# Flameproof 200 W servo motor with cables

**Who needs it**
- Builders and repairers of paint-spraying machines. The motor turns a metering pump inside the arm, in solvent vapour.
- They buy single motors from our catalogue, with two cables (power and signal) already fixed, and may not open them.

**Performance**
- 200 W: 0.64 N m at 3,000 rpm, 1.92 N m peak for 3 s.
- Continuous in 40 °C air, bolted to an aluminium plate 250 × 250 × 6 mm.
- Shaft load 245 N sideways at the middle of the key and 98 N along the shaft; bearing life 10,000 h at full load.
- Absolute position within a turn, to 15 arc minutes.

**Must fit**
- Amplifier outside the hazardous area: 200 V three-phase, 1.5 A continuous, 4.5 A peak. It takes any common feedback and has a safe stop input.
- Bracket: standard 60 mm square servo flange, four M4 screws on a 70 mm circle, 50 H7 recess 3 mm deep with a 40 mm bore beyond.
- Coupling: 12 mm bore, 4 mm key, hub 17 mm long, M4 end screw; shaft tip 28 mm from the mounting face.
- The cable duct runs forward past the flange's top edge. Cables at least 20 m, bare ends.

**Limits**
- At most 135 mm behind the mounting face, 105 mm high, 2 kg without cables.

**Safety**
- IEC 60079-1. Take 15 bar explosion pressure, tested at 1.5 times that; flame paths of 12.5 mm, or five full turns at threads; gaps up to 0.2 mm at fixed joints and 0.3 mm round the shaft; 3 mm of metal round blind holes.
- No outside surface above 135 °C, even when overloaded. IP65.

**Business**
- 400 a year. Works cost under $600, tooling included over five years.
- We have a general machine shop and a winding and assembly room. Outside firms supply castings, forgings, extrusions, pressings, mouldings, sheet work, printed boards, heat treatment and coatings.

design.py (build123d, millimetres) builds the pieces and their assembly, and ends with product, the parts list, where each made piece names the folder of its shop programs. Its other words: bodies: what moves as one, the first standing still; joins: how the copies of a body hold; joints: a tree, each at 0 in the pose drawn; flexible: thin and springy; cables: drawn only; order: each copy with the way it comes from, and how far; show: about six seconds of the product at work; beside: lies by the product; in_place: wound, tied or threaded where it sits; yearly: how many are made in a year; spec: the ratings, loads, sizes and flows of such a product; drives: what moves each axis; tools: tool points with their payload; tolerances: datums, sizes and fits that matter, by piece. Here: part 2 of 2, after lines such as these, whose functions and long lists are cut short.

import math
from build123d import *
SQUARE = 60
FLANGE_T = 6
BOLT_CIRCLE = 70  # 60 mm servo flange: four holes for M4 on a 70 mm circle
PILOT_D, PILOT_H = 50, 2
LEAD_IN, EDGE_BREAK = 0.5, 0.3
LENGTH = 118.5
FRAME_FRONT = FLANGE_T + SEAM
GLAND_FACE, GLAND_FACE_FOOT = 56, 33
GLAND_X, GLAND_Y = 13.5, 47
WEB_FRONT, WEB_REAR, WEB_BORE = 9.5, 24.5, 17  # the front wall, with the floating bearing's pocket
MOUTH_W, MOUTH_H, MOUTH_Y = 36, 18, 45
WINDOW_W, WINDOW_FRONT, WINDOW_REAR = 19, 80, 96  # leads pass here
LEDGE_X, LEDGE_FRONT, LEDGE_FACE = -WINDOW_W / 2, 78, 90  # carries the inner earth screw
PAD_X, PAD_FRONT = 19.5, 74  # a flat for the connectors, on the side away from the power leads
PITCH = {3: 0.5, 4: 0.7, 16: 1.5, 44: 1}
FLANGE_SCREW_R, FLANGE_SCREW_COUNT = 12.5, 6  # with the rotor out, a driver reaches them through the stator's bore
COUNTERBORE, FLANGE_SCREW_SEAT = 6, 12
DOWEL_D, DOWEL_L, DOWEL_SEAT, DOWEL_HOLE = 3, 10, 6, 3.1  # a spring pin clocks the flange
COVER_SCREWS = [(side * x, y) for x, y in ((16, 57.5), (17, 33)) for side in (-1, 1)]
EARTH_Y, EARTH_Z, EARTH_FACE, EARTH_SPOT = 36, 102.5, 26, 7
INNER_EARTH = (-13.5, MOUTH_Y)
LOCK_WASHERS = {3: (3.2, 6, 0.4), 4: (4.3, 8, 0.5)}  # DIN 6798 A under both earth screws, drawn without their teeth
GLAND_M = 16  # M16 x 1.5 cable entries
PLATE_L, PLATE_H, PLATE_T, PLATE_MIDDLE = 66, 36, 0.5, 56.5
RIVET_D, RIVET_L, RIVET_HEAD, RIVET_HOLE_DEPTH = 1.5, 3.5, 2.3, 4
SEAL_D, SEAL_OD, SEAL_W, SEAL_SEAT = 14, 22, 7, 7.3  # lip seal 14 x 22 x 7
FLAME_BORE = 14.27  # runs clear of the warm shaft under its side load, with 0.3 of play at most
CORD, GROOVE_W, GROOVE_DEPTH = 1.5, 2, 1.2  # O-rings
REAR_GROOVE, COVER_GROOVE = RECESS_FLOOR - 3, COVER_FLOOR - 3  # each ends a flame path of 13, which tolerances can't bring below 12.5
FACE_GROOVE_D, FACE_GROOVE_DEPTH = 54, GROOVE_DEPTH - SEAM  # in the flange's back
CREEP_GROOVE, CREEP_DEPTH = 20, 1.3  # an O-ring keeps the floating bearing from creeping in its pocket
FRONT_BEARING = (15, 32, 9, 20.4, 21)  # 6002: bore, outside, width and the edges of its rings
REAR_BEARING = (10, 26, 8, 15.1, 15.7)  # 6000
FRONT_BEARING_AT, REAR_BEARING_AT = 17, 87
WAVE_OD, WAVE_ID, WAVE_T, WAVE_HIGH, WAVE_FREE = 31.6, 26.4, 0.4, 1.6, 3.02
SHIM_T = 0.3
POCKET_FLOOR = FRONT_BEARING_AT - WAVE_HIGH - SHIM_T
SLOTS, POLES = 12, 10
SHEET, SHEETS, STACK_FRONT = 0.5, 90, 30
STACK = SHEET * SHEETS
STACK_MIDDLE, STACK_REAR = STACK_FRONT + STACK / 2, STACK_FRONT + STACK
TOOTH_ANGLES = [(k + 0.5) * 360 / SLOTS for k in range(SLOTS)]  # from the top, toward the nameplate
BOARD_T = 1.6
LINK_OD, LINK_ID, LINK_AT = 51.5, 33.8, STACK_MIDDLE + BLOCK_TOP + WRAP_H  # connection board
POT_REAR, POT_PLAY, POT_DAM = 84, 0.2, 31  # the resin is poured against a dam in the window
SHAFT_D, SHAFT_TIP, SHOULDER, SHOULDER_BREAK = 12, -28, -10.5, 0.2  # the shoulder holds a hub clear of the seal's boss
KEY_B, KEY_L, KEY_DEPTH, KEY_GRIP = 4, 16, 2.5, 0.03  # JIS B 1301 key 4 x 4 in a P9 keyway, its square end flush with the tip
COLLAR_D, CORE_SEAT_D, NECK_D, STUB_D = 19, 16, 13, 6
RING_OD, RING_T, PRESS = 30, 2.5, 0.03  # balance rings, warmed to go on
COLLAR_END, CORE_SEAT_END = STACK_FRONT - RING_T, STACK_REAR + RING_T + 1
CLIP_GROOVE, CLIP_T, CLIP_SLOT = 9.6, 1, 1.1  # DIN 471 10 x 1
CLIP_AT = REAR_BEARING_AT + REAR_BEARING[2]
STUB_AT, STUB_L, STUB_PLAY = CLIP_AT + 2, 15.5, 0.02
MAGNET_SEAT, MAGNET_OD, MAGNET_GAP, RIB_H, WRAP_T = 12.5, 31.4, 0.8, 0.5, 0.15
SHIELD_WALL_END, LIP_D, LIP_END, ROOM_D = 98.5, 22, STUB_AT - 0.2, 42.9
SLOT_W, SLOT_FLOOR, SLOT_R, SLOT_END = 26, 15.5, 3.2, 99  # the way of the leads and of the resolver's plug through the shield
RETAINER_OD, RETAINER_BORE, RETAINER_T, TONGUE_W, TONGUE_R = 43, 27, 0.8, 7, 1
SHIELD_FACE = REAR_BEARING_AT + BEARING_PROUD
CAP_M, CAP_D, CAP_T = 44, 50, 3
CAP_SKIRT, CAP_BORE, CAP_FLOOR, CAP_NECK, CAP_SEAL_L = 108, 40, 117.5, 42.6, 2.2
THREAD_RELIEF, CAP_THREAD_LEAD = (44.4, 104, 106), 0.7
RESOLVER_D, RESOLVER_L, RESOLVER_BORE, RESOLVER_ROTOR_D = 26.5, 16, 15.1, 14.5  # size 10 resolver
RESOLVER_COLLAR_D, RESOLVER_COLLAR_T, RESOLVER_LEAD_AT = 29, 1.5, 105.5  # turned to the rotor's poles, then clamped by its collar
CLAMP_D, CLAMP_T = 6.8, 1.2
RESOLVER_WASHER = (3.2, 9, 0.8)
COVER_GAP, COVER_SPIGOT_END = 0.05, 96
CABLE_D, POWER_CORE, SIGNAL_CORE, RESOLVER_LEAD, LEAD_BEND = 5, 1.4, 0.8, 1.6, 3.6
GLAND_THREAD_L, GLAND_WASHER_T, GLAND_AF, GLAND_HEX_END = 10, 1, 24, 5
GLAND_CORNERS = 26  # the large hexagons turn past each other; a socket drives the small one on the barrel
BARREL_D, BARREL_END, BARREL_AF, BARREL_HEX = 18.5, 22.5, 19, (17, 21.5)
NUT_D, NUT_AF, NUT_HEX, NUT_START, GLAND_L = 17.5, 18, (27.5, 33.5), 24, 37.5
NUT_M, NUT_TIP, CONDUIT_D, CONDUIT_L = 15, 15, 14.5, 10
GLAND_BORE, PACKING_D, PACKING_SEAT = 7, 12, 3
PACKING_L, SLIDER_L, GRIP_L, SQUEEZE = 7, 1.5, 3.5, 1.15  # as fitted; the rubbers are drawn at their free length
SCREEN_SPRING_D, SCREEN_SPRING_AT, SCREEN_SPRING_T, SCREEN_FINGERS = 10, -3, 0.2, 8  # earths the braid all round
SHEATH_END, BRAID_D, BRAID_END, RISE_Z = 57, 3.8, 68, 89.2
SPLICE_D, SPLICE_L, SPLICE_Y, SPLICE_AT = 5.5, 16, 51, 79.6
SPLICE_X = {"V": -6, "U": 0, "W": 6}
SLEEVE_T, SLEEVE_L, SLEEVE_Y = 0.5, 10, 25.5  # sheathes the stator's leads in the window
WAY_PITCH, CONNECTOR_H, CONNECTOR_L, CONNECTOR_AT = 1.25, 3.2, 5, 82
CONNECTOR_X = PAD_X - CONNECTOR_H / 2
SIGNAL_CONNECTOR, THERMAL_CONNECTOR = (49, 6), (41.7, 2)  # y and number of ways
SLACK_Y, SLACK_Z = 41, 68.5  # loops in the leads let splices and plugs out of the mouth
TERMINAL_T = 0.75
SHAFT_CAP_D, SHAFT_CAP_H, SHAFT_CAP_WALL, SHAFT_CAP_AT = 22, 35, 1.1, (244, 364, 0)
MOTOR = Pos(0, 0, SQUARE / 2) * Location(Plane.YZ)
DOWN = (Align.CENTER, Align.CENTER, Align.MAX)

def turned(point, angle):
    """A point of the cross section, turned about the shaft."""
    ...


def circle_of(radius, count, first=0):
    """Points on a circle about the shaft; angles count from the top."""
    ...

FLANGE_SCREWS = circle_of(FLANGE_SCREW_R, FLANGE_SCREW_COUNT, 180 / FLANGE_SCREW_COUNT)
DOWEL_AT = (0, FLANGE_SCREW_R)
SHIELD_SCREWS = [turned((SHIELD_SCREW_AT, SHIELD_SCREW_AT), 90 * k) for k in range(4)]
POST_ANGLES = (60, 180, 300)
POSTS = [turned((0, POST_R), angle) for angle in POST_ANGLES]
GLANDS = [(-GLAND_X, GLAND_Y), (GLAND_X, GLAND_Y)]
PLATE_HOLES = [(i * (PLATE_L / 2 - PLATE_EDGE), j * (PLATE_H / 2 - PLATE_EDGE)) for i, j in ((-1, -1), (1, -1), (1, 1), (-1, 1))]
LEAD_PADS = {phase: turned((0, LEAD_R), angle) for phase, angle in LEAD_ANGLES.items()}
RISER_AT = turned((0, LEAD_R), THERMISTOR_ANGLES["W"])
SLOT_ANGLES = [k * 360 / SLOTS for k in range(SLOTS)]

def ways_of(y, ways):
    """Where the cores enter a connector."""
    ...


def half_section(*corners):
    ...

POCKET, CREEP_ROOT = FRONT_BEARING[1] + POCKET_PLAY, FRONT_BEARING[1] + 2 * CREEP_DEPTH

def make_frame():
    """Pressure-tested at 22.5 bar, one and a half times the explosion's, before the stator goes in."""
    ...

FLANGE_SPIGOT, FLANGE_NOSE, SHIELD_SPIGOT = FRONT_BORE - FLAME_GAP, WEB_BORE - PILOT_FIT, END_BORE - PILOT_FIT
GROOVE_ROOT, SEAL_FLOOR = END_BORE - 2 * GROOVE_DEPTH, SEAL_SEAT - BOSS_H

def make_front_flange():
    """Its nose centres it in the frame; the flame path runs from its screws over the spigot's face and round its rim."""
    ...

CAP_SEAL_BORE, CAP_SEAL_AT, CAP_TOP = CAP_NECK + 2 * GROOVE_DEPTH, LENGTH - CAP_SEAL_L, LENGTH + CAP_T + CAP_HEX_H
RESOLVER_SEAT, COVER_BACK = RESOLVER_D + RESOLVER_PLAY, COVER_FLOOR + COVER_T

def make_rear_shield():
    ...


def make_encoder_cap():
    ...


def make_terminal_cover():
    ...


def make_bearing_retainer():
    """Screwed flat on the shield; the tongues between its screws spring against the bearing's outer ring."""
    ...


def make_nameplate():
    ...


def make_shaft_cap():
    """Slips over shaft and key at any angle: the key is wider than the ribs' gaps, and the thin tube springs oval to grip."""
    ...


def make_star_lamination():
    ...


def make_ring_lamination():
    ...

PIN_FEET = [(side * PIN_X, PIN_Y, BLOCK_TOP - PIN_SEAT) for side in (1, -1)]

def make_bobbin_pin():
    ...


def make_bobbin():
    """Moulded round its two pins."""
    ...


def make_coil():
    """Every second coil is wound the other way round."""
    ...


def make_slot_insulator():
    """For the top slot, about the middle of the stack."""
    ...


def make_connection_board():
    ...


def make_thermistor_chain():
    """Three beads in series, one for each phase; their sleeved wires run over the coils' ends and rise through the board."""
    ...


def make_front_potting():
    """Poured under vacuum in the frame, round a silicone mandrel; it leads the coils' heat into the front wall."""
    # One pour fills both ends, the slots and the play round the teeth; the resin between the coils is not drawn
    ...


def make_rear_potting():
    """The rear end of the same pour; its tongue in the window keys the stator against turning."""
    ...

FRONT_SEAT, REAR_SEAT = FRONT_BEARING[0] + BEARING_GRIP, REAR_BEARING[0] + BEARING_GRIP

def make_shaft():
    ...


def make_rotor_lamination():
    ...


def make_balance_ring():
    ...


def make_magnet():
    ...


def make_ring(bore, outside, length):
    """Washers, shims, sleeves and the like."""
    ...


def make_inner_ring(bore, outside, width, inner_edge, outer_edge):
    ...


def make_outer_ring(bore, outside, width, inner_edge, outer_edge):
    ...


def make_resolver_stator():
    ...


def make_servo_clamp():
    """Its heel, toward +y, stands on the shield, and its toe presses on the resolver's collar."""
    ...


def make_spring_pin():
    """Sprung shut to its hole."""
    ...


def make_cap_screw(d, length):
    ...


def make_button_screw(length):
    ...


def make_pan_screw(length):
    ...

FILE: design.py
def make_drive_rivet():
    with BuildPart() as rivet:
        revolve(half_section((0, -RIVET_L), (RIVET_D, -RIVET_L, 0.2), (RIVET_D, 0), (RIVET_HEAD, 0), (RIVET_HEAD, 0.9), (0, 0.9)), Axis.Z)
        fillet(rivet.edges().group_by(Axis.Z)[-1], 0.8)
    return rivet.part


def make_key():
    with BuildPart() as key:
        with BuildSketch():
            SlotOverall(2 * KEY_L, KEY_B, rotation=90)
            split(bisect_by=Plane.XZ)
        extrude(amount=KEY_B)
        chamfer(key.edges().filter_by(Plane.XY), 0.2)
    return key.part


def make_circlip():
    inner, back, lug, gap, ear = CLIP_GROOVE / 2, 1.8, 3.3, 2.4, 3
    with BuildPart() as clip:
        with BuildSketch():
            with Locations((0, 0.2 * back)):
                Circle(inner + 0.8 * back)
            Rectangle(gap + 2 * ear, inner + lug, align=(Align.CENTER, Align.MAX))
            Circle(inner + lug, mode=Mode.INTERSECT)
            Circle(inner, mode=Mode.SUBTRACT)
            Rectangle(gap, inner + 2 * lug, align=(Align.CENTER, Align.MAX), mode=Mode.SUBTRACT)
            with Locations(*[(side * (gap + ear) / 2, -6.2) for side in (-1, 1)]):
                Circle(0.75, mode=Mode.SUBTRACT)
        extrude(amount=CLIP_T)
    return clip.part


def make_wave_washer():
    """At its working height; it is WAVE_FREE high unloaded, and pushes with 50 N."""
    wave, turns = (WAVE_HIGH - WAVE_T) / 2, [math.radians(10 * k) for k in range(36)]
    rims = [Edge.make_spline([(d / 2 * math.cos(a), d / 2 * math.sin(a), wave + wave * math.cos(3 * a)) for a in turns], periodic=True) for d in (WAVE_ID, WAVE_OD)]
    with BuildPart() as washer:
        extrude(Face.make_surface_from_curves(*rims), amount=WAVE_T, dir=(0, 0, 1))
    return washer.part


def make_shaft_seal():
    r, room, w = SEAL_D / 2, (SEAL_OD - SEAL_D) / 2, SEAL_W
    case = [(0.93, 0), (1, 0.1), (1, 0.9), (0.93, 1), (0.76, 1), (0.72, 0.95), (0.72, 0.28)]
    lip = [(0.3, 0.28), (0.25, 0.42), (0.3, 0.56), (0.3, 0.76), (0.36, 0.8), (0.36, 0.88), (0.3, 0.95), (0.23, 0.95), (-0.02, 0.72), (0.16, 0.28), (0.05, 0.1), (0.05, 0.04), (0.22, 0)]
    with BuildPart() as seal:
        with BuildSketch(Plane.XZ):
            Polygon(*[(r + a * room, b * w) for a, b in case], *[(r + a * w, b * w) for a, b in lip], align=None)
        revolve(axis=Axis.Z)
    return seal.part


def make_o_ring(bore):
    with BuildPart() as ring:
        Torus((bore + CORD) / 2, CORD / 2)
    return ring.part


def make_cover_o_ring():
    """As it lies in the terminal cover's groove."""
    less = 2 * GROOVE_DEPTH - CORD
    with BuildPart() as ring:
        with BuildSketch(mode=Mode.PRIVATE) as course:
            SlotOverall(MOUTH_W - less, MOUTH_H - less)
        with BuildSketch(Plane.YZ):
            with Locations(((MOUTH_H - less) / 2, 0)):
                Circle(CORD / 2)
        sweep(path=course.sketch.wire())
    return ring.part


def hexagon(af, start, end, corners=None):
    """A spanner hexagon with its corners turned off."""
    corners = corners or 1.13 * af
    bevel = 0.45 * (corners - af)
    with BuildPart() as nut:
        revolve(half_section((0, start), (corners, start, bevel), (corners, end, bevel), (0, end)), Axis.Z)
        with BuildSketch(Plane.XY.offset(start)):
            RegularPolygon(af / 2, 6, major_radius=False, rotation=30)
        extrude(amount=end - start, mode=Mode.INTERSECT)
    return nut.part


def make_gland_body():
    """From the housing's face at z = 0 outward along +z."""
    collar = GLAND_HEX_END + 1.5
    with BuildPart() as body:
        revolve(half_section(
            (0, -GLAND_THREAD_L), (GLAND_M, -GLAND_THREAD_L, 1), (GLAND_M, GLAND_WASHER_T), (BARREL_D + 2, GLAND_WASHER_T), (BARREL_D + 2, collar, LEAD_IN),
            (BARREL_D, collar), (BARREL_D, BARREL_END, LEAD_IN), (0, BARREL_END)), Axis.Z)
        add(hexagon(GLAND_AF, GLAND_WASHER_T, GLAND_HEX_END, GLAND_CORNERS))
        add(hexagon(BARREL_AF, *BARREL_HEX))
        revolve(half_section(
            (0, -GLAND_THREAD_L), (SCREEN_SPRING_D, -GLAND_THREAD_L), (SCREEN_SPRING_D, SCREEN_SPRING_AT), (GLAND_BORE, SCREEN_SPRING_AT),
            (GLAND_BORE, PACKING_SEAT), (PACKING_D, PACKING_SEAT), (PACKING_D, NUT_TIP - 1),
            (NUT_M, NUT_TIP - 1), (NUT_M, BARREL_END), (0, BARREL_END)), Axis.Z, mode=Mode.SUBTRACT)
    return body.part


def make_screen_spring():
    """A crown in the gland's inner end; its fingers are drawn 0.2 into the braid that they press on."""
    collar, tips, grip, wall = SCREEN_SPRING_AT - 2, 0.5 - GLAND_THREAD_L, BRAID_D - 0.4, 2 * SCREEN_SPRING_T
    with BuildPart() as spring:
        revolve(half_section(
            (SCREEN_SPRING_D, SCREEN_SPRING_AT), (SCREEN_SPRING_D, collar), (grip + wall, tips), (grip, tips),
            (SCREEN_SPRING_D - wall, collar), (SCREEN_SPRING_D - wall, SCREEN_SPRING_AT)), Axis.Z)
        with BuildSketch(Plane.XY.offset(collar)):
            with PolarLocations(SCREEN_SPRING_D / 3, SCREEN_FINGERS):
                Rectangle(SCREEN_SPRING_D / 2, 0.5)
        extrude(amount=tips - collar, mode=Mode.SUBTRACT)
    return spring.part


def make_gland_nut():
    """Squeezes packing and grip ring; its mouth is tapped for a conduit."""
    floor = GLAND_L - CONDUIT_L
    with BuildPart() as nut:
        revolve(half_section((0, NUT_TIP), (NUT_M, NUT_TIP, LEAD_IN), (NUT_M, NUT_START), (NUT_D, NUT_START, LEAD_IN), (NUT_D, GLAND_L, LEAD_IN), (0, GLAND_L)), Axis.Z)
        add(hexagon(NUT_AF, *NUT_HEX))
        crests = [(CONDUIT_D - (k % 2), GLAND_L - 0.7 * k) for k in range(14)]
        revolve(half_section((0, NUT_TIP), (GLAND_BORE, NUT_TIP), (GLAND_BORE, floor - 2), (CONDUIT_D - 1, floor), *reversed(crests), (0, GLAND_L)), Axis.Z, mode=Mode.SUBTRACT)
    return nut.part


def make_ring_terminal():
    with BuildPart() as terminal:
        with BuildSketch():
            Circle(4)
            Rectangle(6.8, 2.8, align=(Align.MIN, Align.CENTER))
            Circle(4.3 / 2, mode=Mode.SUBTRACT)
        extrude(amount=TERMINAL_T)
        with BuildSketch(Plane.YZ.offset(6.2)):
            with Locations((0, 1.65)):
                Circle(1.65)
                Circle(0.9, mode=Mode.SUBTRACT)
        extrude(amount=4.8)
    return terminal.part


def make_splice():
    """Both cores go side by side into its open end."""
    tip, bore, skirt = SPLICE_D - 1.3, 2 * POWER_CORE + 0.2, SPLICE_L / 2
    with BuildPart() as splice:
        revolve(half_section(
            (SPLICE_D - 1, 0), (SPLICE_D, 0), (SPLICE_D, skirt - 1), (tip, skirt + 1), (tip, SPLICE_L, 0.8), (0, SPLICE_L), (0, SPLICE_L - 1),
            (bore, SPLICE_L - 1), (bore, skirt), (SPLICE_D - 1, skirt - 2)), Axis.Z)
    return splice.part


def make_plug(ways):
    """Its face lies at z = 0, and its cores leave toward -z."""
    wide = (ways - 1) * WAY_PITCH + 2
    with BuildPart() as plug:
        Box(wide, CONNECTOR_H - 1, CONNECTOR_L, align=DOWN)
        with Locations((0, 0.5, 0)):  # key
            Box(wide - 1.4, CONNECTOR_H - 1, CONNECTOR_L, align=DOWN)
        with BuildSketch(Plane.XY.offset(-CONNECTOR_L)):
            with GridLocations(WAY_PITCH, 0, ways, 1):
                Circle(0.45)
        extrude(amount=3, mode=Mode.SUBTRACT)
    return plug.part


def make_socket(ways):
    """Shrouds the plug; its cores leave toward +z."""
    wide = (ways - 1) * WAY_PITCH + 3
    with BuildPart() as socket:
        with Locations((0, 0, CONNECTOR_L)):
            Box(wide, CONNECTOR_H, CONNECTOR_L + 3, align=DOWN)
        Box(wide - 1, CONNECTOR_H - 1, CONNECTOR_L, align=DOWN, mode=Mode.SUBTRACT)
        with Locations((0, 1, 0)):  # keyway
            Box(wide - 2.4, CONNECTOR_H - 1, CONNECTOR_L, align=DOWN, mode=Mode.SUBTRACT)
        with Locations((0, 0, CONNECTOR_L)):
            with GridLocations(WAY_PITCH, 0, ways, 1):
                Hole(0.45, 3)
    return socket.part


def make_lead_sleeve():
    """Lies flat round the three stator leads."""
    left, right = LEAD_PADS["V"][0], LEAD_PADS["W"][0]
    with BuildPart() as sleeve:
        with BuildSketch(Plane.XZ.offset(-SLEEVE_Y)):
            with Locations(((left + right) / 2, RISE_Z)):
                SlotCenterToCenter(right - left, POWER_CORE + 2 * SLEEVE_T)
                SlotCenterToCenter(right - left, POWER_CORE, mode=Mode.SUBTRACT)
        extrude(amount=-SLEEVE_L)
    return sleeve.part


def make_cable_tie():
    """Drawn shut round a cable that runs along z."""
    with BuildPart() as tie:
        with BuildSketch():
            Circle(CABLE_D / 2 + 1)
            with Locations((CABLE_D / 2, 0)):
                Rectangle(3.5, 4, align=(Align.MIN, Align.CENTER))
            Circle(CABLE_D / 2, mode=Mode.SUBTRACT)
        extrude(amount=1.25, both=True)
    return tie.part


def make_marker_tag():
    """A cable tie with a tag that lies along the cable."""
    with BuildPart() as tag:
        add(make_cable_tie())
        with BuildSketch(Plane.YZ.offset(CABLE_D / 2 + 1.5)):
            RectangleRounded(8, 32, 1, align=(Align.CENTER, Align.MAX))
        extrude(amount=1)
    return tag.part


# ================================================================ cables
def on_table(point):
    return (MOTOR * Pos(*point)).position


def station(point, heading):
    return ["housing", [round(v, 2) for v in point], [round(v, 3) for v in heading.normalized()]]


def smooth(points):
    """A cable's stations along a free curve."""
    points = [Vector(p) for p in points]
    last = len(points) - 1
    return [station(p, (points[min(k + 1, last)] - p).normalized() + (p - points[k - 1]).normalized() if 0 < k < last else points[min(k + 1, last)] - points[max(k - 1, 0)])
            for k, p in enumerate(points)]


def lead(d, colour, *corners):
    """A core inside the motor: straight runs between corners, bent at LEAD_BEND diameters."""
    points = [on_table(p) for p in corners]
    runs = [(b - a).normalized() for a, b in zip(points, points[1:])]
    through = [station(points[0], runs[0])]
    for corner, before, after in zip(points[1:], runs, runs[1:]):
        half, radius = math.radians(before.get_angle(after) / 2), LEAD_BEND * d
        back, crown = radius * math.tan(half), corner + (after - before).normalized() * radius * (1 / math.cos(half) - 1)
        through += [station(corner - before * back, before), station(crown, before + after), station(corner + after * back, after)]
    return {"d": d, "finish": f"{colour} plastic", "through": through + [station(points[-1], runs[-1])]}


def hank(centre, radius, half_width, half_height, lean, rise, way, start, end, end_lay):
    """A loosely twisted bundle of turns in two layers; it narrows upward by lean and is higher toward +x by rise.

    The cable enters and leaves at the bearings start and end; way is +1 against the clock. end_lay is where
    the last turn lies in the bundle: 0 outside, 90 on top.
    """
    turns = sum(HANK_TURNS) + (way * (end - start) % 360) / 360
    steps, points = round(turns * HANK_STEPS), []
    for k in range(steps + 1):
        t = turns * k / steps
        size = min(1, HANK_CORE + max(t - HANK_TURNS[0], 0))
        lay = math.radians(end_lay - way * HANK_TWIST * (turns - t))
        bearing = math.radians(start + way * 360 * t)
        loose = 1 + 0.08 * math.sin(2.4 * t) * math.sin(3.9 * t)
        r = radius + half_width * size * loose * math.cos(lay) - lean * half_height * size * math.sin(lay)
        z = FLOOR + half_height * (1 + size * math.sin(lay)) * (1 + rise * math.cos(bearing))
        points.append((centre[0] + r * math.cos(bearing), centre[1] + r * math.sin(bearing), z))
    return points


def cable(x, run):
    """Straight through its gland, then free along run."""
    held = [on_table((x, GLAND_Y, z)) for z in (SHEATH_END, GLAND_FACE - NUT_TIP, GLAND_FACE - NUT_START)]
    return {"d": CABLE_D, "finish": "black rubber", "through": [station(p, Vector(-1, 0, 0)) for p in held] + smooth([held[-1], *run])[1:]}


def braid(x):
    """A cable's screen, bared where the gland's spring bears on it."""
    return {"d": BRAID_D, "finish": "tin", "through": smooth([on_table((x, GLAND_Y, z)) for z in (SHEATH_END, BRAID_END)])}


HANK_TURNS, HANK_CORE, HANK_TWIST, HANK_STEPS = (18, 27), 0.76, 147, 8
FLOOR = CABLE_D / 2
POWER_END, POWER_HEADING = Vector(327, 44, 6), Vector(-0.88, 0.46, -0.05).normalized()
SIGNAL_END, SIGNAL_HEADING = Vector(319, 166, 58), Vector(0.62, -0.78, -0.03).normalized()
TAG_AT, TAG_HEADING = Vector(266, 208, 59), Vector(0.82, -0.57, 0).normalized()
POWER_RUN = [
    (10.5, -16, 74.5), (0, -22.5, 72), (-12, -35, 68), (-27, -60, 58), (-26, -82, 46), (-2, -98, 29), (24, -103, 20), (55, -104, 11),
    (118, -106, 3.5), (180, -113, FLOOR), (247, -120, FLOOR), (317, -110, FLOOR), (367, -85, FLOOR), (393, -44, FLOOR), (378, 6, FLOOR),
    *hank((290, -8), 74.5, 20, 24, 0.22, 0.09, 1, 50, 0, 215), (349, 18, 9), (342, 33, 7), POWER_END - POWER_HEADING * 8, POWER_END]
SIGNAL_RUN = [
    (4, 15.5, 74.5), (-11, 21, 70), (-29, 37, 60), (-30, 72, 47), (-10, 117, 37), (13, 156, 29), (46, 200, 20), (86, 244, 12),
    (131, 281, 6), (175, 305, FLOOR), (228, 314, FLOOR), (284, 286, FLOOR),
    *hank((253, 192), 77, 20, 21.5, 0.07, 0, -1, 30, 80, 60), (316, 236, 47), (341, 180, 44), (320, 120, 40), (258, 104, 43),
    (202, 128, 47), (187, 176, 50), (203, 214, 56), (234, 223, 58), TAG_AT - TAG_HEADING * 8, TAG_AT, TAG_AT + TAG_HEADING * 8, (298, 187, 59), SIGNAL_END - SIGNAL_HEADING * 10, SIGNAL_END]

POWER_COLOURS = {"V": "white", "U": "red", "W": "black"}
SIGNAL_COLOURS = ["red", "black", "yellow", "white", "blue", "brown", "green", "grey"]
PLUG_END, SOCKET_END = CONNECTOR_AT - CONNECTOR_L + 0.5, CONNECTOR_AT + CONNECTOR_L - 0.5
HAIRPIN, HAIRPIN_FRONT, HAIRPIN_REAR = 6.4, 71, 90.5
RESOLVER_LOOP, THERMAL_LOOP, RESOLVER_LEAD_X, SLOT_Y, DROP_Z = (11, 39.5), (6.5, 37), 5.5, 18.2, 93.5


def bare_ends(end, heading, d, colours, tips):
    """The cores that stand out of a cable's far end."""
    across = Plane(end, z_dir=heading)
    roots = [across.from_local_coords((*p, 0)) for p in circle_of(1.5 - d / 3, len(colours))]
    return [{"d": d, "finish": f"{colour} plastic", "through": smooth([root, root + heading * 10, tip])} for root, colour, tip in zip(roots, colours, tips)]


def power_leads():
    """From the connection board and the power cable to the splices and the earth terminal."""
    leads, cores, bend = [], [(dx - GLAND_X, dy + GLAND_Y) for dx, dy in circle_of(1, 4)], LEAD_BEND * POWER_CORE
    across, crimp = BRAID_END + bend + 0.1, SPLICE_AT + SPLICE_L - 1.1
    for (phase, colour), start in zip(POWER_COLOURS.items(), cores[1:]):
        pad, x = LEAD_PADS[phase], SPLICE_X[phase]
        upper, lower = (x, SPLICE_Y + POWER_CORE / 2), (x, SPLICE_Y - POWER_CORE / 2)
        leads.append(lead(POWER_CORE, colour, (*pad, LINK_AT + BOARD_T), (*pad, RISE_Z), (pad[0], SLACK_Y, RISE_Z), (x, SLACK_Y, SLACK_Z), (*upper, SLACK_Z), (*upper, crimp)))
        ease = 0 if math.dist(start, lower) > 2 * bend else 1
        leads.append(lead(POWER_CORE, colour, (*start, BRAID_END), (*start, across - ease), (*lower, across + ease), (*lower, crimp)))
    barrel, turn = (MOUTH_Y, LEDGE_FACE + 1.65), SPLICE_X["W"] - 2
    leads.append(lead(POWER_CORE, "green", (*cores[0], BRAID_END), (*cores[0], across), (turn, MOUTH_Y, across), (turn, *barrel), (INNER_EARTH[0] + 8, *barrel)))
    return leads


def signal_leads():
    """From the feedback cable to the two sockets, and from their plugs to the resolver and the thermistors."""
    leads, cores = [], [(dx + GLAND_X, dy + GLAND_Y) for dx, dy in circle_of(1.2, len(SIGNAL_COLOURS))]
    for colour, start, y in zip(SIGNAL_COLOURS, cores, ways_of(*SIGNAL_CONNECTOR) + ways_of(*THERMAL_CONNECTOR)):
        leads.append(lead(SIGNAL_CORE, colour, (*start, BRAID_END), (*start, PAD_FRONT), (CONNECTOR_X - HAIRPIN, y, HAIRPIN_REAR),
                          (CONNECTOR_X, y, HAIRPIN_REAR), (CONNECTOR_X, y, SOCKET_END)))
    plug, x = (CONNECTOR_X, SIGNAL_CONNECTOR[0]), RESOLVER_LEAD_X
    leads.append(lead(
        RESOLVER_LEAD, "grey", (*plug, PLUG_END), (*plug, HAIRPIN_FRONT), (*RESOLVER_LOOP, HAIRPIN_FRONT), (x, SLACK_Y, DROP_Z), (x, SLOT_Y, DROP_Z),
        (x, SLOT_Y, RESOLVER_LEAD_AT), (x, math.sqrt((RESOLVER_D / 2) ** 2 - x ** 2), RESOLVER_LEAD_AT)))
    for side, y in zip((1, -1), ways_of(*THERMAL_CONNECTOR)):
        start, loop = ((u + side * SIGNAL_CORE / 2, v) for u, v in (RISER_AT, THERMAL_LOOP))
        leads.append(lead(SIGNAL_CORE, "blue", (*start, POT_REAR), (*start, SHIELD_FACE), (*loop, SHIELD_FACE), (*loop, HAIRPIN_FRONT + 2),
                          (CONNECTOR_X, y, HAIRPIN_FRONT + 2), (CONNECTOR_X, y, PLUG_END)))
    return leads


# ================================================================ assembly
def at(z, x=0, y=0, turn=0):
    """A place in the motor, for a piece whose +z points rearward."""
    return MOTOR * Pos(x, y, z) * Rot(0, 0, turn)


def facing_front(z, x=0, y=0):
    return MOTOR * Pos(x, y, z) * Rot(0, 180, 0)


def on_side(depth, y, z):
    """A place on the nameplate side, for a piece whose +z points outward."""
    return MOTOR * Pos(-depth, y, z) * Rot(0, -90, 0)


def on_cable(point, heading):
    return Location(Plane(point, x_dir=Vector(0, 0, 1) - heading * heading.Z, z_dir=heading))


if __name__ == "__main__":
    star, ring, rotor_sheet = make_star_lamination(), make_ring_lamination(), make_rotor_lamination()
    bobbin, bobbin_pin, coil, magnet, balance_ring = make_bobbin(), make_bobbin_pin(), make_coil(), make_magnet(), make_balance_ring()
    cap_screw, retainer_screw, clamp = make_cap_screw(3, 8), make_button_screw(6), make_servo_clamp()
    insulator, rivet, tie, screen_spring = make_slot_insulator(), make_drive_rivet(), make_cable_tie(), make_screen_spring()
    gland_body, gland_nut, gland_washer = make_gland_body(), make_gland_nut(), make_ring(GLAND_M + 0.2, GLAND_AF - 1, GLAND_WASHER_T)
    packing, slider, grip = make_ring(CABLE_D, PACKING_D, PACKING_L * SQUEEZE), make_ring(GLAND_BORE, PACKING_D - 0.1, SLIDER_L), make_ring(CABLE_D, PACKING_D, GRIP_L * SQUEEZE)
    splice = make_splice()
    layers = [STACK_FRONT + k * SHEET for k in range(SHEETS)]
    teeth = [at(STACK_MIDDLE, turn=angle) for angle in TOOTH_ANGLES]
    glands = [facing_front(GLAND_FACE, x, y) for x, y in GLANDS]
    signal, thermal = (at(CONNECTOR_AT, CONNECTOR_X, y, 90) for y, _ in (SIGNAL_CONNECTOR, THERMAL_CONNECTOR))
    clamp_top, resolver_rear = SHIELD_WALL_END + RESOLVER_COLLAR_T + CLAMP_T, STUB_AT + RESOLVER_L

    assembly = Compound(children=[
        MOTOR * make_frame(),  # Frame-1
        MOTOR * make_front_flange(),  # Front flange-1
        at(WEB_FRONT - DOWEL_SEAT, *DOWEL_AT) * make_spring_pin(),  # Spring pin-1
        *[at(FLANGE_SCREW_SEAT, x, y) * cap_screw for x, y in FLANGE_SCREWS],  # Flange screw
        at(FRAME_FRONT - GROOVE_DEPTH / 2) * make_o_ring(FACE_GROOVE_D - CORD),  # Flange O-ring-1
        at(REAR_GROOVE + GROOVE_W / 2) * make_o_ring(51),  # Spigot O-ring-1
        at(SEAL_FLOOR - SEAL_W) * make_shaft_seal(),  # Shaft seal-1
        at(CREEP_GROOVE + GROOVE_W / 2) * make_o_ring(31.5),  # Bearing O-ring-1
        at(POCKET_FLOOR) * make_ring(WAVE_ID - 1.4, WAVE_OD + 0.2, SHIM_T),  # Shim-1
        at(POCKET_FLOOR + SHIM_T) * make_wave_washer(),  # Wave washer-1
        at(FRONT_BEARING_AT) * make_outer_ring(*FRONT_BEARING),  # Front bearing outer ring-1
        at(FRONT_BEARING_AT) * make_inner_ring(*FRONT_BEARING),  # Front bearing inner ring-1
        *[at(z) * star for z in layers],  # Star lamination
        *[at(z) * ring for z in layers],  # Ring lamination
        *[tooth * bobbin for tooth in teeth],  # Bobbin
        *[tooth * Pos(foot) * bobbin_pin for tooth in teeth for foot in PIN_FEET],  # Bobbin pin
        *[tooth * coil for tooth in teeth],  # Stator coil
        *[at(STACK_MIDDLE, turn=angle) * insulator for angle in SLOT_ANGLES],  # Slot insulator
        MOTOR * make_thermistor_chain(),  # Thermistor chain-1
        at(LINK_AT) * make_connection_board(),  # Connection board-1
        MOTOR * make_front_potting(),  # Front potting-1
        MOTOR * make_rear_potting(),  # Rear potting-1
        MOTOR * make_shaft(),  # Shaft-1
        at(SHAFT_TIP, 0, SHAFT_D / 2 - KEY_DEPTH) * Rot(-90, 0, 0) * make_key(),  # Key-1
        at(COLLAR_END) * balance_ring,  # Balance ring-1
        facing_front(STACK_REAR + RING_T) * balance_ring,  # Balance ring-2
        *[at(z) * rotor_sheet for z in layers],  # Rotor lamination
        *[at(STACK_FRONT, turn=k * 360 / POLES) * magnet for k in range(POLES)],  # Rotor magnet
        at(STACK_FRONT) * make_ring(MAGNET_OD, MAGNET_OD + 2 * WRAP_T, STACK),  # Rotor wrap-1
        MOTOR * make_rear_shield(),  # Rear shield-1
        at(REAR_BEARING_AT) * make_outer_ring(*REAR_BEARING),  # Rear bearing outer ring-1
        at(REAR_BEARING_AT) * make_inner_ring(*REAR_BEARING),  # Rear bearing inner ring-1

        at(SHIELD_FACE - RETAINER_T) * make_bearing_retainer(),  # Bearing retainer-1
        *[facing_front(SHIELD_FACE - RETAINER_T, x, y) * retainer_screw for x, y in POSTS],  # Retainer screw
        at(CLIP_AT) * make_circlip(),  # Circlip-1
        *[at(LENGTH, x, y) * cap_screw for x, y in SHIELD_SCREWS],  # Case screw
        *[at(COVER_BACK, x, y) * cap_screw for x, y in COVER_SCREWS],  # Case screw
        MOTOR * make_resolver_stator(),  # Resolver stator-1
        at(STUB_AT) * make_ring(STUB_D, RESOLVER_ROTOR_D, RESOLVER_L),  # Resolver rotor-1
        at(resolver_rear) * make_ring(*RESOLVER_WASHER),  # Resolver washer-1
        at(resolver_rear + RESOLVER_WASHER[2]) * make_pan_screw(8),  # Resolver screw-1
        *[at(SHIELD_WALL_END, x, y, angle) * clamp for (x, y), angle in zip(POSTS, POST_ANGLES)],  # Servo clamp
        *[at(clamp_top, x, y) * cap_screw for x, y in POSTS],  # Clamp screw
        signal * make_socket(SIGNAL_CONNECTOR[1]),  # Signal socket-1
        signal * make_plug(SIGNAL_CONNECTOR[1]),  # Signal plug-1
        thermal * make_socket(THERMAL_CONNECTOR[1]),  # Thermal socket-1
        thermal * make_plug(THERMAL_CONNECTOR[1]),  # Thermal plug-1
        MOTOR * make_lead_sleeve(),  # Lead sleeve-1
        MOTOR * make_encoder_cap(),  # Encoder cap-1
        at(CAP_SEAL_AT + CAP_SEAL_L / 2) * make_o_ring(42.5),  # Cap O-ring-1
        MOTOR * make_terminal_cover(),  # Terminal cover-1
        at(COVER_GROOVE + GROOVE_W / 2, 0, MOUTH_Y) * make_cover_o_ring(),  # Cover O-ring-1
        *[gland * gland_washer for gland in glands],  # Gland washer
        *[gland * gland_body for gland in glands],  # Gland body
        *[gland * screen_spring for gland in glands],  # Gland screen spring
        *[gland * Pos(0, 0, PACKING_SEAT + PACKING_L * (1 - SQUEEZE) / 2) * packing for gland in glands],  # Gland packing
        *[gland * Pos(0, 0, PACKING_SEAT + PACKING_L) * slider for gland in glands],  # Gland slider
        *[gland * Pos(0, 0, NUT_TIP - GRIP_L * (1 + SQUEEZE) / 2) * grip for gland in glands],  # Gland grip ring
        *[gland * gland_nut for gland in glands],  # Gland nut
        *[at(SPLICE_AT, x, SPLICE_Y) * splice for x in SPLICE_X.values()],  # Crimp splice
        at(LEDGE_FACE, *INNER_EARTH) * make_ring_terminal(),  # Earth terminal-1
        at(LEDGE_FACE + TERMINAL_T, *INNER_EARTH) * make_ring(*LOCK_WASHERS[4]),  # Inner earth washer-1
        at(LEDGE_FACE + TERMINAL_T + LOCK_WASHERS[4][2], *INNER_EARTH) * make_cap_screw(4, 8),  # Inner earth screw-1
        on_side(EARTH_FACE, EARTH_Y, EARTH_Z) * make_ring(*LOCK_WASHERS[3]),  # Outer earth washer-1
        on_side(EARTH_FACE + LOCK_WASHERS[3][2], EARTH_Y, EARTH_Z) * make_pan_screw(5),  # Outer earth screw-1
        on_side(SQUARE / 2, 0, PLATE_MIDDLE) * make_nameplate(),  # Nameplate-1
        *[on_side(SQUARE / 2 + PLATE_T, y, PLATE_MIDDLE + z) * rivet for z, y in PLATE_HOLES],  # Drive rivet
        *[on_cable(end - heading * 1.5, heading) * tie for end, heading in ((POWER_END, POWER_HEADING), (SIGNAL_END, SIGNAL_HEADING))],  # Cable tie
        on_cable(TAG_AT, TAG_HEADING) * Rot(0, 0, 25) * make_marker_tag(),  # Marker tag-1
        Location(SHAFT_CAP_AT) * make_shaft_cap(),  # Shaft cap-1
    ])


# ================================================================ product
def copies(name, count):
    return [f"{name}-{k + 1}" for k in range(count)]


def thread(male, d, pitch, start, end, x=0, y=0):
    return {"male": male, "d": d, "pitch": pitch, "from": [x, y, start], "to": [x, y, end]}


def put(names, way, travel):
    return {"put": [names] if isinstance(names, str) else names, "from": list(way), "travel": travel}


def led(name, *places):
    """Comes in by straight moves; places are points of the motor, from where the piece ends up outward."""
    points = [on_table(p) for p in places]
    return {"put": [name], "path": [[round(v, 2) for v in b - a] for a, b in zip(points, points[1:])]}


def through_mouth(name, connector, free):
    """Half a connector, which is free of the other half at z = free."""
    x, y = CONNECTOR_X, connector[0]
    return led(name, (x, y, CONNECTOR_AT), (x, y, free), (0, MOUTH_Y, free), (0, MOUTH_Y, CAP_TOP))


def through_slot(name, connector):
    """A plug that comes flat through the shield's slot and up the window, and is turned on edge in the chamber."""
    (x, y), rise = turned((CONNECTOR_X - GLAND_X, connector[0] - MOUTH_Y), 90), WINDOW_REAR - EDGE_BREAK
    way = led(name, (GLAND_X + x, MOUTH_Y + y, CONNECTOR_AT), (0, MOUTH_Y, CONNECTOR_AT), (0, MOUTH_Y, rise), (0, SLOT_Y, rise), (0, SLOT_Y, CAP_TOP))
    return {**way, "turn": {"at": list(on_table((GLAND_X, MOUTH_Y, CONNECTOR_AT))), "axis": list(REAR), "angle": 90}}


def stacked(names):
    """Bonds each sheet of a stack to the next."""
    return [[a, b, "glue"] for a, b in zip(names, names[1:])]


def fit(d, z, size):
    """A diameter about the shaft, and its band."""
    return {"at": [0, -d / 2, z], "size": size}


def mouth_fit(gap):
    """The flats and round ends of the terminal chamber's mouth, or of the spigot that lies gap inside it."""
    z = (COVER_SPIGOT_END + COVER_GROOVE) / 2
    return [feature for side in (-1, 1) for feature in (
        {"at": [0, MOUTH_Y + side * (MOUTH_H / 2 - gap), z], "place": 0.02},
        {"at": [side * (MOUTH_W / 2 - gap), MOUTH_Y, z], "size": "JS8", "position": 0.03})]


def outward(angle):
    return (0, *turned((0, 1), angle))


FRONT, REAR, TOP, SIDE = (-1, 0, 0), (1, 0, 0), (0, 0, 1), (0, -1, 0)
STARS, RINGS, ROTOR_SHEETS = (copies(f"{name} lamination", SHEETS) for name in ("Star", "Ring", "Rotor"))
BOBBINS, COILS, BOBBIN_PINS, MAGNETS = copies("Bobbin", SLOTS), copies("Stator coil", SLOTS), copies("Bobbin pin", 2 * SLOTS), copies("Rotor magnet", POLES)
KEY_MIDDLE = list(on_table((0, 0, SHAFT_TIP + KEY_L / 2)))
CASE_SCREWS, INSULATORS = copies("Case screw", 8), copies("Slot insulator", SLOTS)
GLAND = "flameproof EMC cable gland M16 x 1.5 for 5 mm screened cable, with conduit mouth"
RESOLVER = "brushless resolver size 10, one speed, 7 V 10 kHz, 10 arc minutes, 155 C, with screened lead"
RESOLVER_SCREW = "pan head screw M3 x 8 with captive washer 9 x 0.8"
SIGNAL_PAIR, THERMAL_PAIR = (f"keyed wire-to-wire connector, {WAY_PITCH} mm pitch, {ways} ways, 1 A, 125 C" for _, ways in (SIGNAL_CONNECTOR, THERMAL_CONNECTOR))
OUTER_EARTH_SCREW, INNER_EARTH_SCREW = (f"{screw} with captive serrated lock washer" for screw in ("pan head screw M3 x 5", "socket cap screw M4 x 8"))
FKM = {"material": "rubber FKM", "finish": "black rubber"}
PLATED_BRASS = {"material": "brass", "finish": "nickel"}
CORE_STEEL = {"material": "electrical steel M400-50A", "finish": "grey steel"}
BLACK_ALUMINIUM = {"material": "aluminium 6061-T6", "finish": "black anodised aluminium"}

product = {
    "name": "Flameproof AC servo motor, 60 mm flange, 200 W",
    "yearly": 400,
    "pieces": {
        # The foundry delivers the frame's A356 in T6 and vacuum-impregnated; the shop's route has no step for either
        "Frame": {"folder": "frame", "material": "aluminium A356", "finish": "#26262b paint", "inside": "aluminium"},
        "Front flange": {"folder": "front_flange", "material": "aluminium 6061-T6", "finish": "aluminium"},
        "Rear shield": {"folder": "rear_shield", **BLACK_ALUMINIUM, "threads": [thread(False, CAP_M, PITCH[CAP_M], CAP_SEAL_AT, THREAD_RELIEF[2])]},
        "Encoder cap": {"folder": "encoder_cap", **BLACK_ALUMINIUM, "threads": [thread(True, CAP_M, PITCH[CAP_M], CAP_SKIRT, CAP_SEAL_AT)]},
        "Terminal cover": {"folder": "terminal_cover", **BLACK_ALUMINIUM},
        "Bearing retainer": {"folder": "bearing_retainer", "material": "stainless spring steel 301", "finish": "stainless steel", "flexible": True},
        "Nameplate": {"folder": "nameplate", "material": "aluminium 5052-H32", "finish": "aluminium"},
        "Shaft cap": {"folder": "shaft_cap", "material": "HDPE", "finish": "#d8d8d8 plastic"},
        "Star lamination": {"folder": "star_lamination", **CORE_STEEL},
        "Ring lamination": {"folder": "ring_lamination", **CORE_STEEL},
        "Rotor lamination": {"folder": "rotor_lamination", **CORE_STEEL},
        "Bobbin": {"folder": "bobbin", "material": "PA6-GF30 V0", "finish": "#e8e0c8 plastic"},
        "Connection board": {"folder": "connection_board", "material": "FR4", "finish": "green plastic"},
        "Shaft": {"folder": "shaft", "material": "stainless steel 420", "finish": "steel"},
        "Balance ring": {"folder": "balance_ring", "material": "brass C360", "finish": "brass"},
        "Stator coil": {"bought": "enamelled copper wire 0.4 mm, grade 2, class H, 52 turns", "material": "copper", "finish": "copper", "grams": 6.6},
        "Bobbin pin": {"bought": "tinned brass square pin 1 x 1 x 6, notched", "material": "brass", "finish": "tin", "grams": 0.05},
        "Slot insulator": {"bought": "aramid insulating paper 0.13, class H, folded slot separator", "material": "aramid paper", "finish": "#efe6c4 plastic", "grams": 0.09},
        "Thermistor chain": {"bought": "triple PTC thermistor DIN 44082, 130 C, reinforced insulation 4 kV, glass-sleeved leads", "material": "epoxy", "finish": "blue plastic", "grams": 1},
        "Front potting": {"bought": "epoxy potting resin, class F, filled", "material": "epoxy", "finish": "#7a4a1e plastic", "grams": 8},
        "Rear potting": {"bought": "epoxy potting resin, class F, filled", "material": "epoxy", "finish": "#7a4a1e plastic", "grams": 14},
        "Rotor magnet": {"bought": "NdFeB N42SH loaf magnet 8.9 x 3.15 x 45", "material": "NdFeB", "finish": "nickel", "grams": 8.1},
        "Rotor wrap": {"bought": "aramid tape 0.15 thick, wound wet with epoxy", "material": "aramid fabric", "finish": "#c8a832 plastic", "grams": 0.9},
        "Resolver stator": {"bought": RESOLVER, "material": "steel", "finish": "stainless steel", "grams": 28},
        "Resolver rotor": {"bought": RESOLVER, "material": "steel", "finish": "grey steel", "grams": 12},
        "Servo clamp": {"bought": "servo mounting clamp for M3, stainless", "material": "stainless steel", "finish": "stainless steel", "grams": 0.35},
        "Front bearing outer ring": {"bought": "BEARING 6002"},
        "Front bearing inner ring": {"bought": "BEARING 6002"},
        "Rear bearing outer ring": {"bought": "BEARING 6000"},
        "Rear bearing inner ring": {"bought": "BEARING 6000"},
        "Wave washer": {"bought": "wave spring washer for bearing 6201, 31.6 x 26.4 x 0.4, 50 N", "material": "spring steel", "finish": "bright steel", "grams": 0.744, "flexible": True},
        "Shim": {"bought": "shim ring 25 x 31.8 x 0.3, steel", "material": "spring steel", "finish": "bright steel", "grams": 0.7},
        "Circlip": {"bought": "shaft circlip DIN 471 10 x 1, groove 9.6 x 1.1", "material": "spring steel", "finish": "blackened spring steel", "grams": 0.427},
        "Key": {"bought": "sunk key JIS B 1301 4 x 4 x 16, one end square", "material": "steel C45", "finish": "bright steel", "grams": 1.9},
        "Shaft seal": {"bought": "rotary shaft seal 14 x 22 x 7, type AS, fkm", **FKM, "grams": 4},
        "Flange O-ring": {"bought": "ORING 52.5x1.5", **FKM},
        "Spigot O-ring": {"bought": "ORING 51x1.5", **FKM},
        "Bearing O-ring": {"bought": "ORING 31.5x1.5", **FKM},
        "Cap O-ring": {"bought": "ORING 42.5x1.5", **FKM},
        "Cover O-ring": {"bought": "O-ring 26.5 x 1.5, fkm", **FKM, "grams": 0.3},
        "Spring pin": {"bought": "slotted spring pin ISO 8752 3 x 10, heavy duty", "material": "spring steel", "finish": "oiled spring steel", "grams": 0.326, "flexible": True},
        "Flange screw": {"bought": "ISO4762 M3x8", "finish": "blackened steel"},
        "Case screw": {"bought": "ISO4762 M3x8", "finish": "blackened steel"},
        "Retainer screw": {"bought": "ISO7380 M3x6", "finish": "blackened steel"},
        "Clamp screw": {"bought": "ISO4762 M3x8", "finish": "blackened steel"},
        "Resolver screw": {"bought": RESOLVER_SCREW, "material": "steel", "finish": "zinc steel", "grams": 0.75, "threads": [thread(True, 3, PITCH[3], 0, -8)]},
        "Resolver washer": {"bought": RESOLVER_SCREW, "material": "steel", "finish": "zinc steel", "grams": 0.35},
        "Inner earth screw": {"bought": INNER_EARTH_SCREW, "material": "steel", "finish": "zinc steel", "grams": 1.8, "threads": [thread(True, 4, PITCH[4], 0, -8)]},
        "Inner earth washer": {"bought": INNER_EARTH_SCREW, "material": "steel", "finish": "zinc steel", "grams": 0.14},
        "Outer earth screw": {"bought": OUTER_EARTH_SCREW, "material": "steel", "finish": "blackened steel", "grams": 0.6, "threads": [thread(True, 3, PITCH[3], 0, -5)]},
        "Outer earth washer": {"bought": OUTER_EARTH_SCREW, "material": "steel", "finish": "blackened steel", "grams": 0.06},
        "Earth terminal": {"bought": "bare crimp ring terminal M4, 0.5-1.5 mm2", "material": "copper, tinned", "finish": "tin", "grams": 0.56},
        "Crimp splice": {"bought": "insulated closed-end crimp splice 0.5-1.75 mm2, 300 V 10 A", "material": "copper, tinned", "finish": "white plastic", "grams": 0.5},
        "Drive rivet": {"bought": "round head grooved drive rivet 1.5 x 3.5, stainless", "material": "stainless steel", "finish": "dark grey steel", "grams": 0.07},
        "Signal socket": {"bought": SIGNAL_PAIR, "material": "PA66", "finish": "#eee6d0 plastic", "grams": 0.3},
        "Signal plug": {"bought": SIGNAL_PAIR, "material": "PA66", "finish": "white plastic", "grams": 0.2},
        "Thermal socket": {"bought": THERMAL_PAIR, "material": "PA66", "finish": "#eee6d0 plastic", "grams": 0.15},
        "Thermal plug": {"bought": THERMAL_PAIR, "material": "PA66", "finish": "white plastic", "grams": 0.1},
        "Lead sleeve": {"bought": "silicone glass sleeving 6 x 0.5, 4 kV, class H", "material": "silicone", "finish": "#b5482e rubber", "grams": 0.2},
        "Gland washer": {"bought": "sealing washer M16, aluminium", "material": "aluminium", "finish": "aluminium", "grams": 0.6},
        "Gland body": {"bought": GLAND, **PLATED_BRASS, "grams": 49,
                       "threads": [thread(True, GLAND_M, PITCH[GLAND_M], 0, -GLAND_THREAD_L), thread(False, NUT_M, 1, BARREL_END, NUT_TIP - 1)]},
        "Gland screen spring": {"bought": GLAND, "material": "stainless spring steel", "finish": "stainless steel", "grams": 0.2, "flexible": True},
        "Gland packing": {"bought": GLAND, **FKM, "grams": 1.4},
        "Gland slider": {"bought": GLAND, **PLATED_BRASS, "grams": 0.9},
        "Gland grip ring": {"bought": GLAND, **FKM, "grams": 0.6},
        "Gland nut": {"bought": GLAND, **PLATED_BRASS, "grams": 26, "threads": [thread(True, NUT_M, 1, NUT_START, NUT_TIP)]},
        "Cable tie": {"bought": "cable tie 2.5 x 100, nylon, 80 N", "material": "pa66", "finish": "white plastic", "grams": 0.3, "flexible": True},
        "Marker tag": {"bought": "marker cable tie with 32 x 8 tag, nylon", "material": "pa66", "finish": "#d9b64a plastic", "grams": 0.6, "flexible": True},
    },
    # Flame paths, the pilots and bearing seats that centre the shaft, and the faces that the user's machine takes.
    "tolerances": {
        "Frame": {"features": [fit(POCKET, CREEP_GROOVE - 1, "H6"), fit(POCKET, CREEP_GROOVE + GROOVE_W + 1, "H6"), *mouth_fit(0)]},
        "Front flange": {"features": [fit(FLAME_BORE, FLANGE_T, "H7"), fit(FLANGE_NOSE, FLANGE_SCREW_SEAT, "h6"), fit(PILOT_D, -PILOT_H / 2, "h6")]},
        "Rear shield": {"features": [fit(SHIELD_SPIGOT, SLOT_END, "h7")]},
        "Terminal cover": {"features": mouth_fit(COVER_GAP)},
        "Shaft": {"features": [fit(SHAFT_D, SHAFT_TIP + KEY_L / 2, "h6"), fit(SEAL_D, 0, "h6"),
                               fit(FRONT_SEAT, FRONT_BEARING_AT + FRONT_BEARING[2] / 2, [-0.003, 0.005]), fit(REAR_SEAT, REAR_BEARING_AT + REAR_BEARING[2] / 2, "js5")]},
    },
    "bodies": {
        "housing": ["Frame-1"],
        "rotor": ["Shaft-1", "Key-1", "Balance ring-1", "Balance ring-2", *ROTOR_SHEETS, *MAGNETS, "Rotor wrap-1", "Front bearing inner ring-1",
                  "Rear bearing inner ring-1", "Circlip-1", "Resolver rotor-1", "Resolver washer-1", "Resolver screw-1"],
    },
    "joins": [
        *stacked(STARS), *stacked(RINGS), *stacked(ROTOR_SHEETS),
        *[[star, ring, "glue"] for star, ring in zip(STARS, RINGS)],
        *[[ring, "Frame-1", "press"] for ring in RINGS],  # a shrink fit
        *[[sheet, "Shaft-1", "glue"] for sheet in ROTOR_SHEETS],
        *[[coil, bobbin, "tie"] for coil, bobbin in zip(COILS, BOBBINS)],
        *[[BOBBINS[k // 2], pin, "overmould"] for k, pin in enumerate(BOBBIN_PINS)],
        *[[pin, other, "solder"] for k, pin in enumerate(BOBBIN_PINS) for other in (COILS[k // 2], "Connection board-1")],
        *[[bobbin, potting, "glue"] for bobbin in BOBBINS for potting in ("Front potting-1", "Rear potting-1")],
        ["Front potting-1", STARS[0], "glue"], ["Rear potting-1", STARS[-1], "glue"], ["Front potting-1", "Frame-1", "glue"], ["Rear potting-1", "Frame-1", "glue"],
        *[[name, "Rear potting-1", "glue"] for name in (*INSULATORS, "Thermistor chain-1")],
        *[["Rotor wrap-1", magnet, "glue"] for magnet in MAGNETS],  # each is also bonded on its seat, to the edges of all the sheets
        ["Balance ring-1", ROTOR_SHEETS[0], "glue"], ["Balance ring-2", ROTOR_SHEETS[-1], "glue"],
        # Balance rings and bearings are warmed and shrunk on
        *[[name, "Shaft-1", "press"] for name in ("Balance ring-1", "Balance ring-2", "Front bearing inner ring-1", "Rear bearing inner ring-1")],
        ["Key-1", "Shaft-1", "press"],  # gripped on its two flanks only
        ["Circlip-1", "Shaft-1", "snap"], ["Spring pin-1", "Front flange-1", "press"], ["Shaft seal-1", "Front flange-1", "press"],
        ["Front bearing outer ring-1", "Bearing O-ring-1", "press"],  # rubber only keeps the ring from turning; the wave washer can slide it
        ["Signal socket-1", "Frame-1", "glue"], ["Thermal socket-1", "Frame-1", "glue"],  # by acrylic tape, which peels off for service
        *[[rivet, "Frame-1", "press"] for rivet in copies("Drive rivet", 4)],
    ],
    "joints": [{"name": "shaft", "type": "hinge", "on": "housing", "moves": "rotor", "at": list(on_table((0, 0, 0))), "axis": list(REAR)}],
    # The rating holds without pause in air of 40 C on an aluminium plate of 250 x 250 x 6, where the winding reaches about 85 C.
    # With no plate it reaches 115 to 130 C, and the motor is derated to 90 %. The amplifier allows the peak for 3 s.
    "drives": [{"joint": "shaft", "by": ["Stator coil-1", "Rotor magnet-1"], "rated": 0.64, "peak": 1.92, "speed": 18000, "brake": False}],
    "tools": [{"on": "Shaft-1", "at": KEY_MIDDLE, "payload_kg": 25}],
    # Supply, from an amplifier outside the hazardous area, which has the fuses and whose safe torque-off input is the stop circuit:
    # - 200 V three-phase, 1.5 A rated and 4.5 A peak: power cable, 4 x 0.5 mm2 (U red, V white, W black) -> crimp splices -> sleeved stator leads ->
    #   connection board -> twelve coils in star, 3.19 ohms a phase, 92 V between lines at 3,000 rpm. Green: earth, to the ring terminal on the frame.
    # - 7 V at 10 kHz, 50 mA: feedback cable (red, black) -> signal connector -> resolver. Sine (yellow, white) and cosine (blue, brown) go back to the
    #   amplifier's resolver input, which reads the absolute angle to 14 or 16 bits and makes A, B and the index from it.
    # - 2.5 V from the latching thermistor relay packed with the motor: feedback cable (green, grey) -> thermal connector -> three PTC beads in series, one on each phase.
    #   At 130 C the relay stops the amplifier and then opens its safe torque-off input; the resolver stays alive.
    # Both cables are screened and sold with bare ends; each braid is earthed all round in its gland, and the resolver's lead has a screen of its own.
    # The cores run through, but are drawn only outside the sheath
    "cables": [
        cable(-GLAND_X, POWER_RUN),
        cable(GLAND_X, SIGNAL_RUN),
        *bare_ends(POWER_END, POWER_HEADING, POWER_CORE, ["green", "white", "red", "black"], [(294, 59, 5), (291, 55, 5), (290, 52, 3), (295, 57, 8)]),
        *bare_ends(SIGNAL_END, SIGNAL_HEADING, SIGNAL_CORE, SIGNAL_COLOURS,
                   [(327, 142, 57), (324, 140, 53), (326, 137, 56), (321, 136, 51), (326, 150, 54), (330, 139, 60), (328, 135, 58), (330, 128, 56)]),
        braid(-GLAND_X), braid(GLAND_X), *power_leads(), *signal_leads(),
    ],
    "order": [
        {"group": "yoke", "steps": [{"put": [RINGS[0]]}, *[put(name, REAR, 5) for name in RINGS[1:]]]},
        # A bobbin isn't pushed on its pins but moulded round them
        *[{"group": f"pole {k + 1}", "steps": [{"put": BOBBIN_PINS[2 * k:2 * k + 2]}, put(BOBBINS[k], FRONT, 8), {"put": [COILS[k]], "in_place": "wound"}]} for k in range(SLOTS)],
        {"group": "stator", "steps": [
            {"put": [STARS[0]]}, *[put(name, REAR, 5) for name in STARS[1:]],
            *[put(f"@pole {k + 1}", outward(angle), 15) for k, angle in enumerate(TOOTH_ANGLES)],
            *[put(name, outward(angle), 10) for name, angle in zip(INSULATORS, SLOT_ANGLES)],
            put("@yoke", FRONT, 61), put("Thermistor chain-1", REAR, 12), put("Connection board-1", REAR, 10)]},
        {"group": "flange", "steps": [{"put": ["Front flange-1"]}, put("Spring pin-1", REAR, 15), put("Flange O-ring-1", REAR, 15)]},
        {"group": "shield", "steps": [
            {"put": ["Rear shield-1"]}, put("Spigot O-ring-1", FRONT, 35), put(["Rear bearing outer ring-1", "Rear bearing inner ring-1"], FRONT, 15),
            put("Bearing retainer-1", FRONT, 10), put(copies("Retainer screw", 3), FRONT, 15)]},
        {"group": "rotor", "steps": [
            {"put": ["Shaft-1"]}, put("Balance ring-1", REAR, 91), *[put(name, REAR, 86) for name in ROTOR_SHEETS], put("Balance ring-2", REAR, 45),
            *[put(name, outward(k * 360 / POLES), 10) for k, name in enumerate(MAGNETS)], {"put": ["Rotor wrap-1"], "in_place": "wound"},
            put(["Front bearing outer ring-1", "Front bearing inner ring-1"], FRONT, 60),
            put("@shield", REAR, 35), put("Circlip-1", REAR, 35)]},
        *[{"group": f"gland {k}", "steps": [{"put": [f"Gland body-{k}"]}, put(f"Gland screen spring-{k}", REAR, 10), put(f"Gland washer-{k}", REAR, 15)]} for k in (1, 2)],
        {"group": "cap", "steps": [{"put": ["Encoder cap-1"]}, put("Cap O-ring-1", FRONT, 15)]},
        {"group": "cover", "steps": [{"put": ["Terminal cover-1"]}, put("Cover O-ring-1", FRONT, 20)]},
        {"put": ["Frame-1"]},
        put("@stator", REAR, 101), {"put": ["Front potting-1", "Rear potting-1"], "in_place": "poured"}, {"put": ["Lead sleeve-1"], "in_place": "threaded"},
        put("@flange", FRONT, 30), put(copies("Flange screw", FLANGE_SCREW_COUNT), REAR, 121), put("Bearing O-ring-1", REAR, 106),
        put("Shim-1", REAR, 116), put("Wave washer-1", REAR, 116), put("@rotor", REAR, 161), put(CASE_SCREWS[:4], REAR, 15), put("Shaft seal-1", FRONT, 35),
        # The resolver's plug goes in ahead of it, while room and chamber are both open to view.
        through_slot("Signal plug-1", SIGNAL_CONNECTOR),
        put(["Resolver stator-1", "Resolver rotor-1"], REAR, 25), put(["Resolver washer-1", "Resolver screw-1"], REAR, 15),
        put(copies("Servo clamp", 3), REAR, 25), put(copies("Clamp screw", 3), REAR, 30),
        put("@gland 1", FRONT, 70), put("@gland 2", FRONT, 70),
        # Packings, sliders, grip rings and nuts are threaded on the cables, and the nuts are tightened only after splicing
        *[put(copies(f"Gland {name}", 2), FRONT, 70) for name in ("packing", "slider", "grip ring", "nut")],
        # Contacts are crimped on the cores, and the connectors mated, outside the mouth
        through_mouth("Signal socket-1", SIGNAL_CONNECTOR, CONNECTOR_AT + 3.5), through_mouth("Thermal socket-1", THERMAL_CONNECTOR, CONNECTOR_AT + 3.5),
        through_mouth("Thermal plug-1", THERMAL_CONNECTOR, CONNECTOR_AT - 3.5),
        put("Earth terminal-1", REAR, 35), put(["Inner earth washer-1", "Inner earth screw-1"], REAR, 40), put(copies("Crimp splice", 3), REAR, 45),
        put("@cap", REAR, 20), put("@cover", REAR, 25), put(CASE_SCREWS[4:], REAR, 15),
        put("Nameplate-1", SIDE, 10), put(copies("Drive rivet", 4), SIDE, 10), put(["Outer earth washer-1", "Outer earth screw-1"], SIDE, 15),
        put("Key-1", TOP, 10), {"put": [*copies("Cable tie", 2), "Marker tag-1"], "in_place": "tied"}, put("Shaft cap-1", TOP, 20),
    ],
    "beside": ["Shaft cap-1"],
    "show": [
        {"move": {"shaft": 90}, "seconds": 0.7}, {"move": {"shaft": 270}, "seconds": 0.8}, {"move": {"shaft": -180}, "seconds": 1.2},
        {"move": {"shaft": 1080}, "seconds": 3.3, "steady": True},
    ],
    "spec": {
        "grams": 1870, "volts": 200, "watts": 200, "ip": 65, "mates": [["Front flange-1", f"PCD {BOLT_CIRCLE}"]],
        "loads": [{"on": "Shaft-1", "newtons": 245, "way": [0, 0, -1], "at": KEY_MIDDLE}, {"on": "Shaft-1", "newtons": 98, "way": list(REAR), "at": KEY_MIDDLE},
                  {"joint": "shaft", "newton_metres": 1.92}, {"in": "Frame-1", "bar": 15}],
    },
}
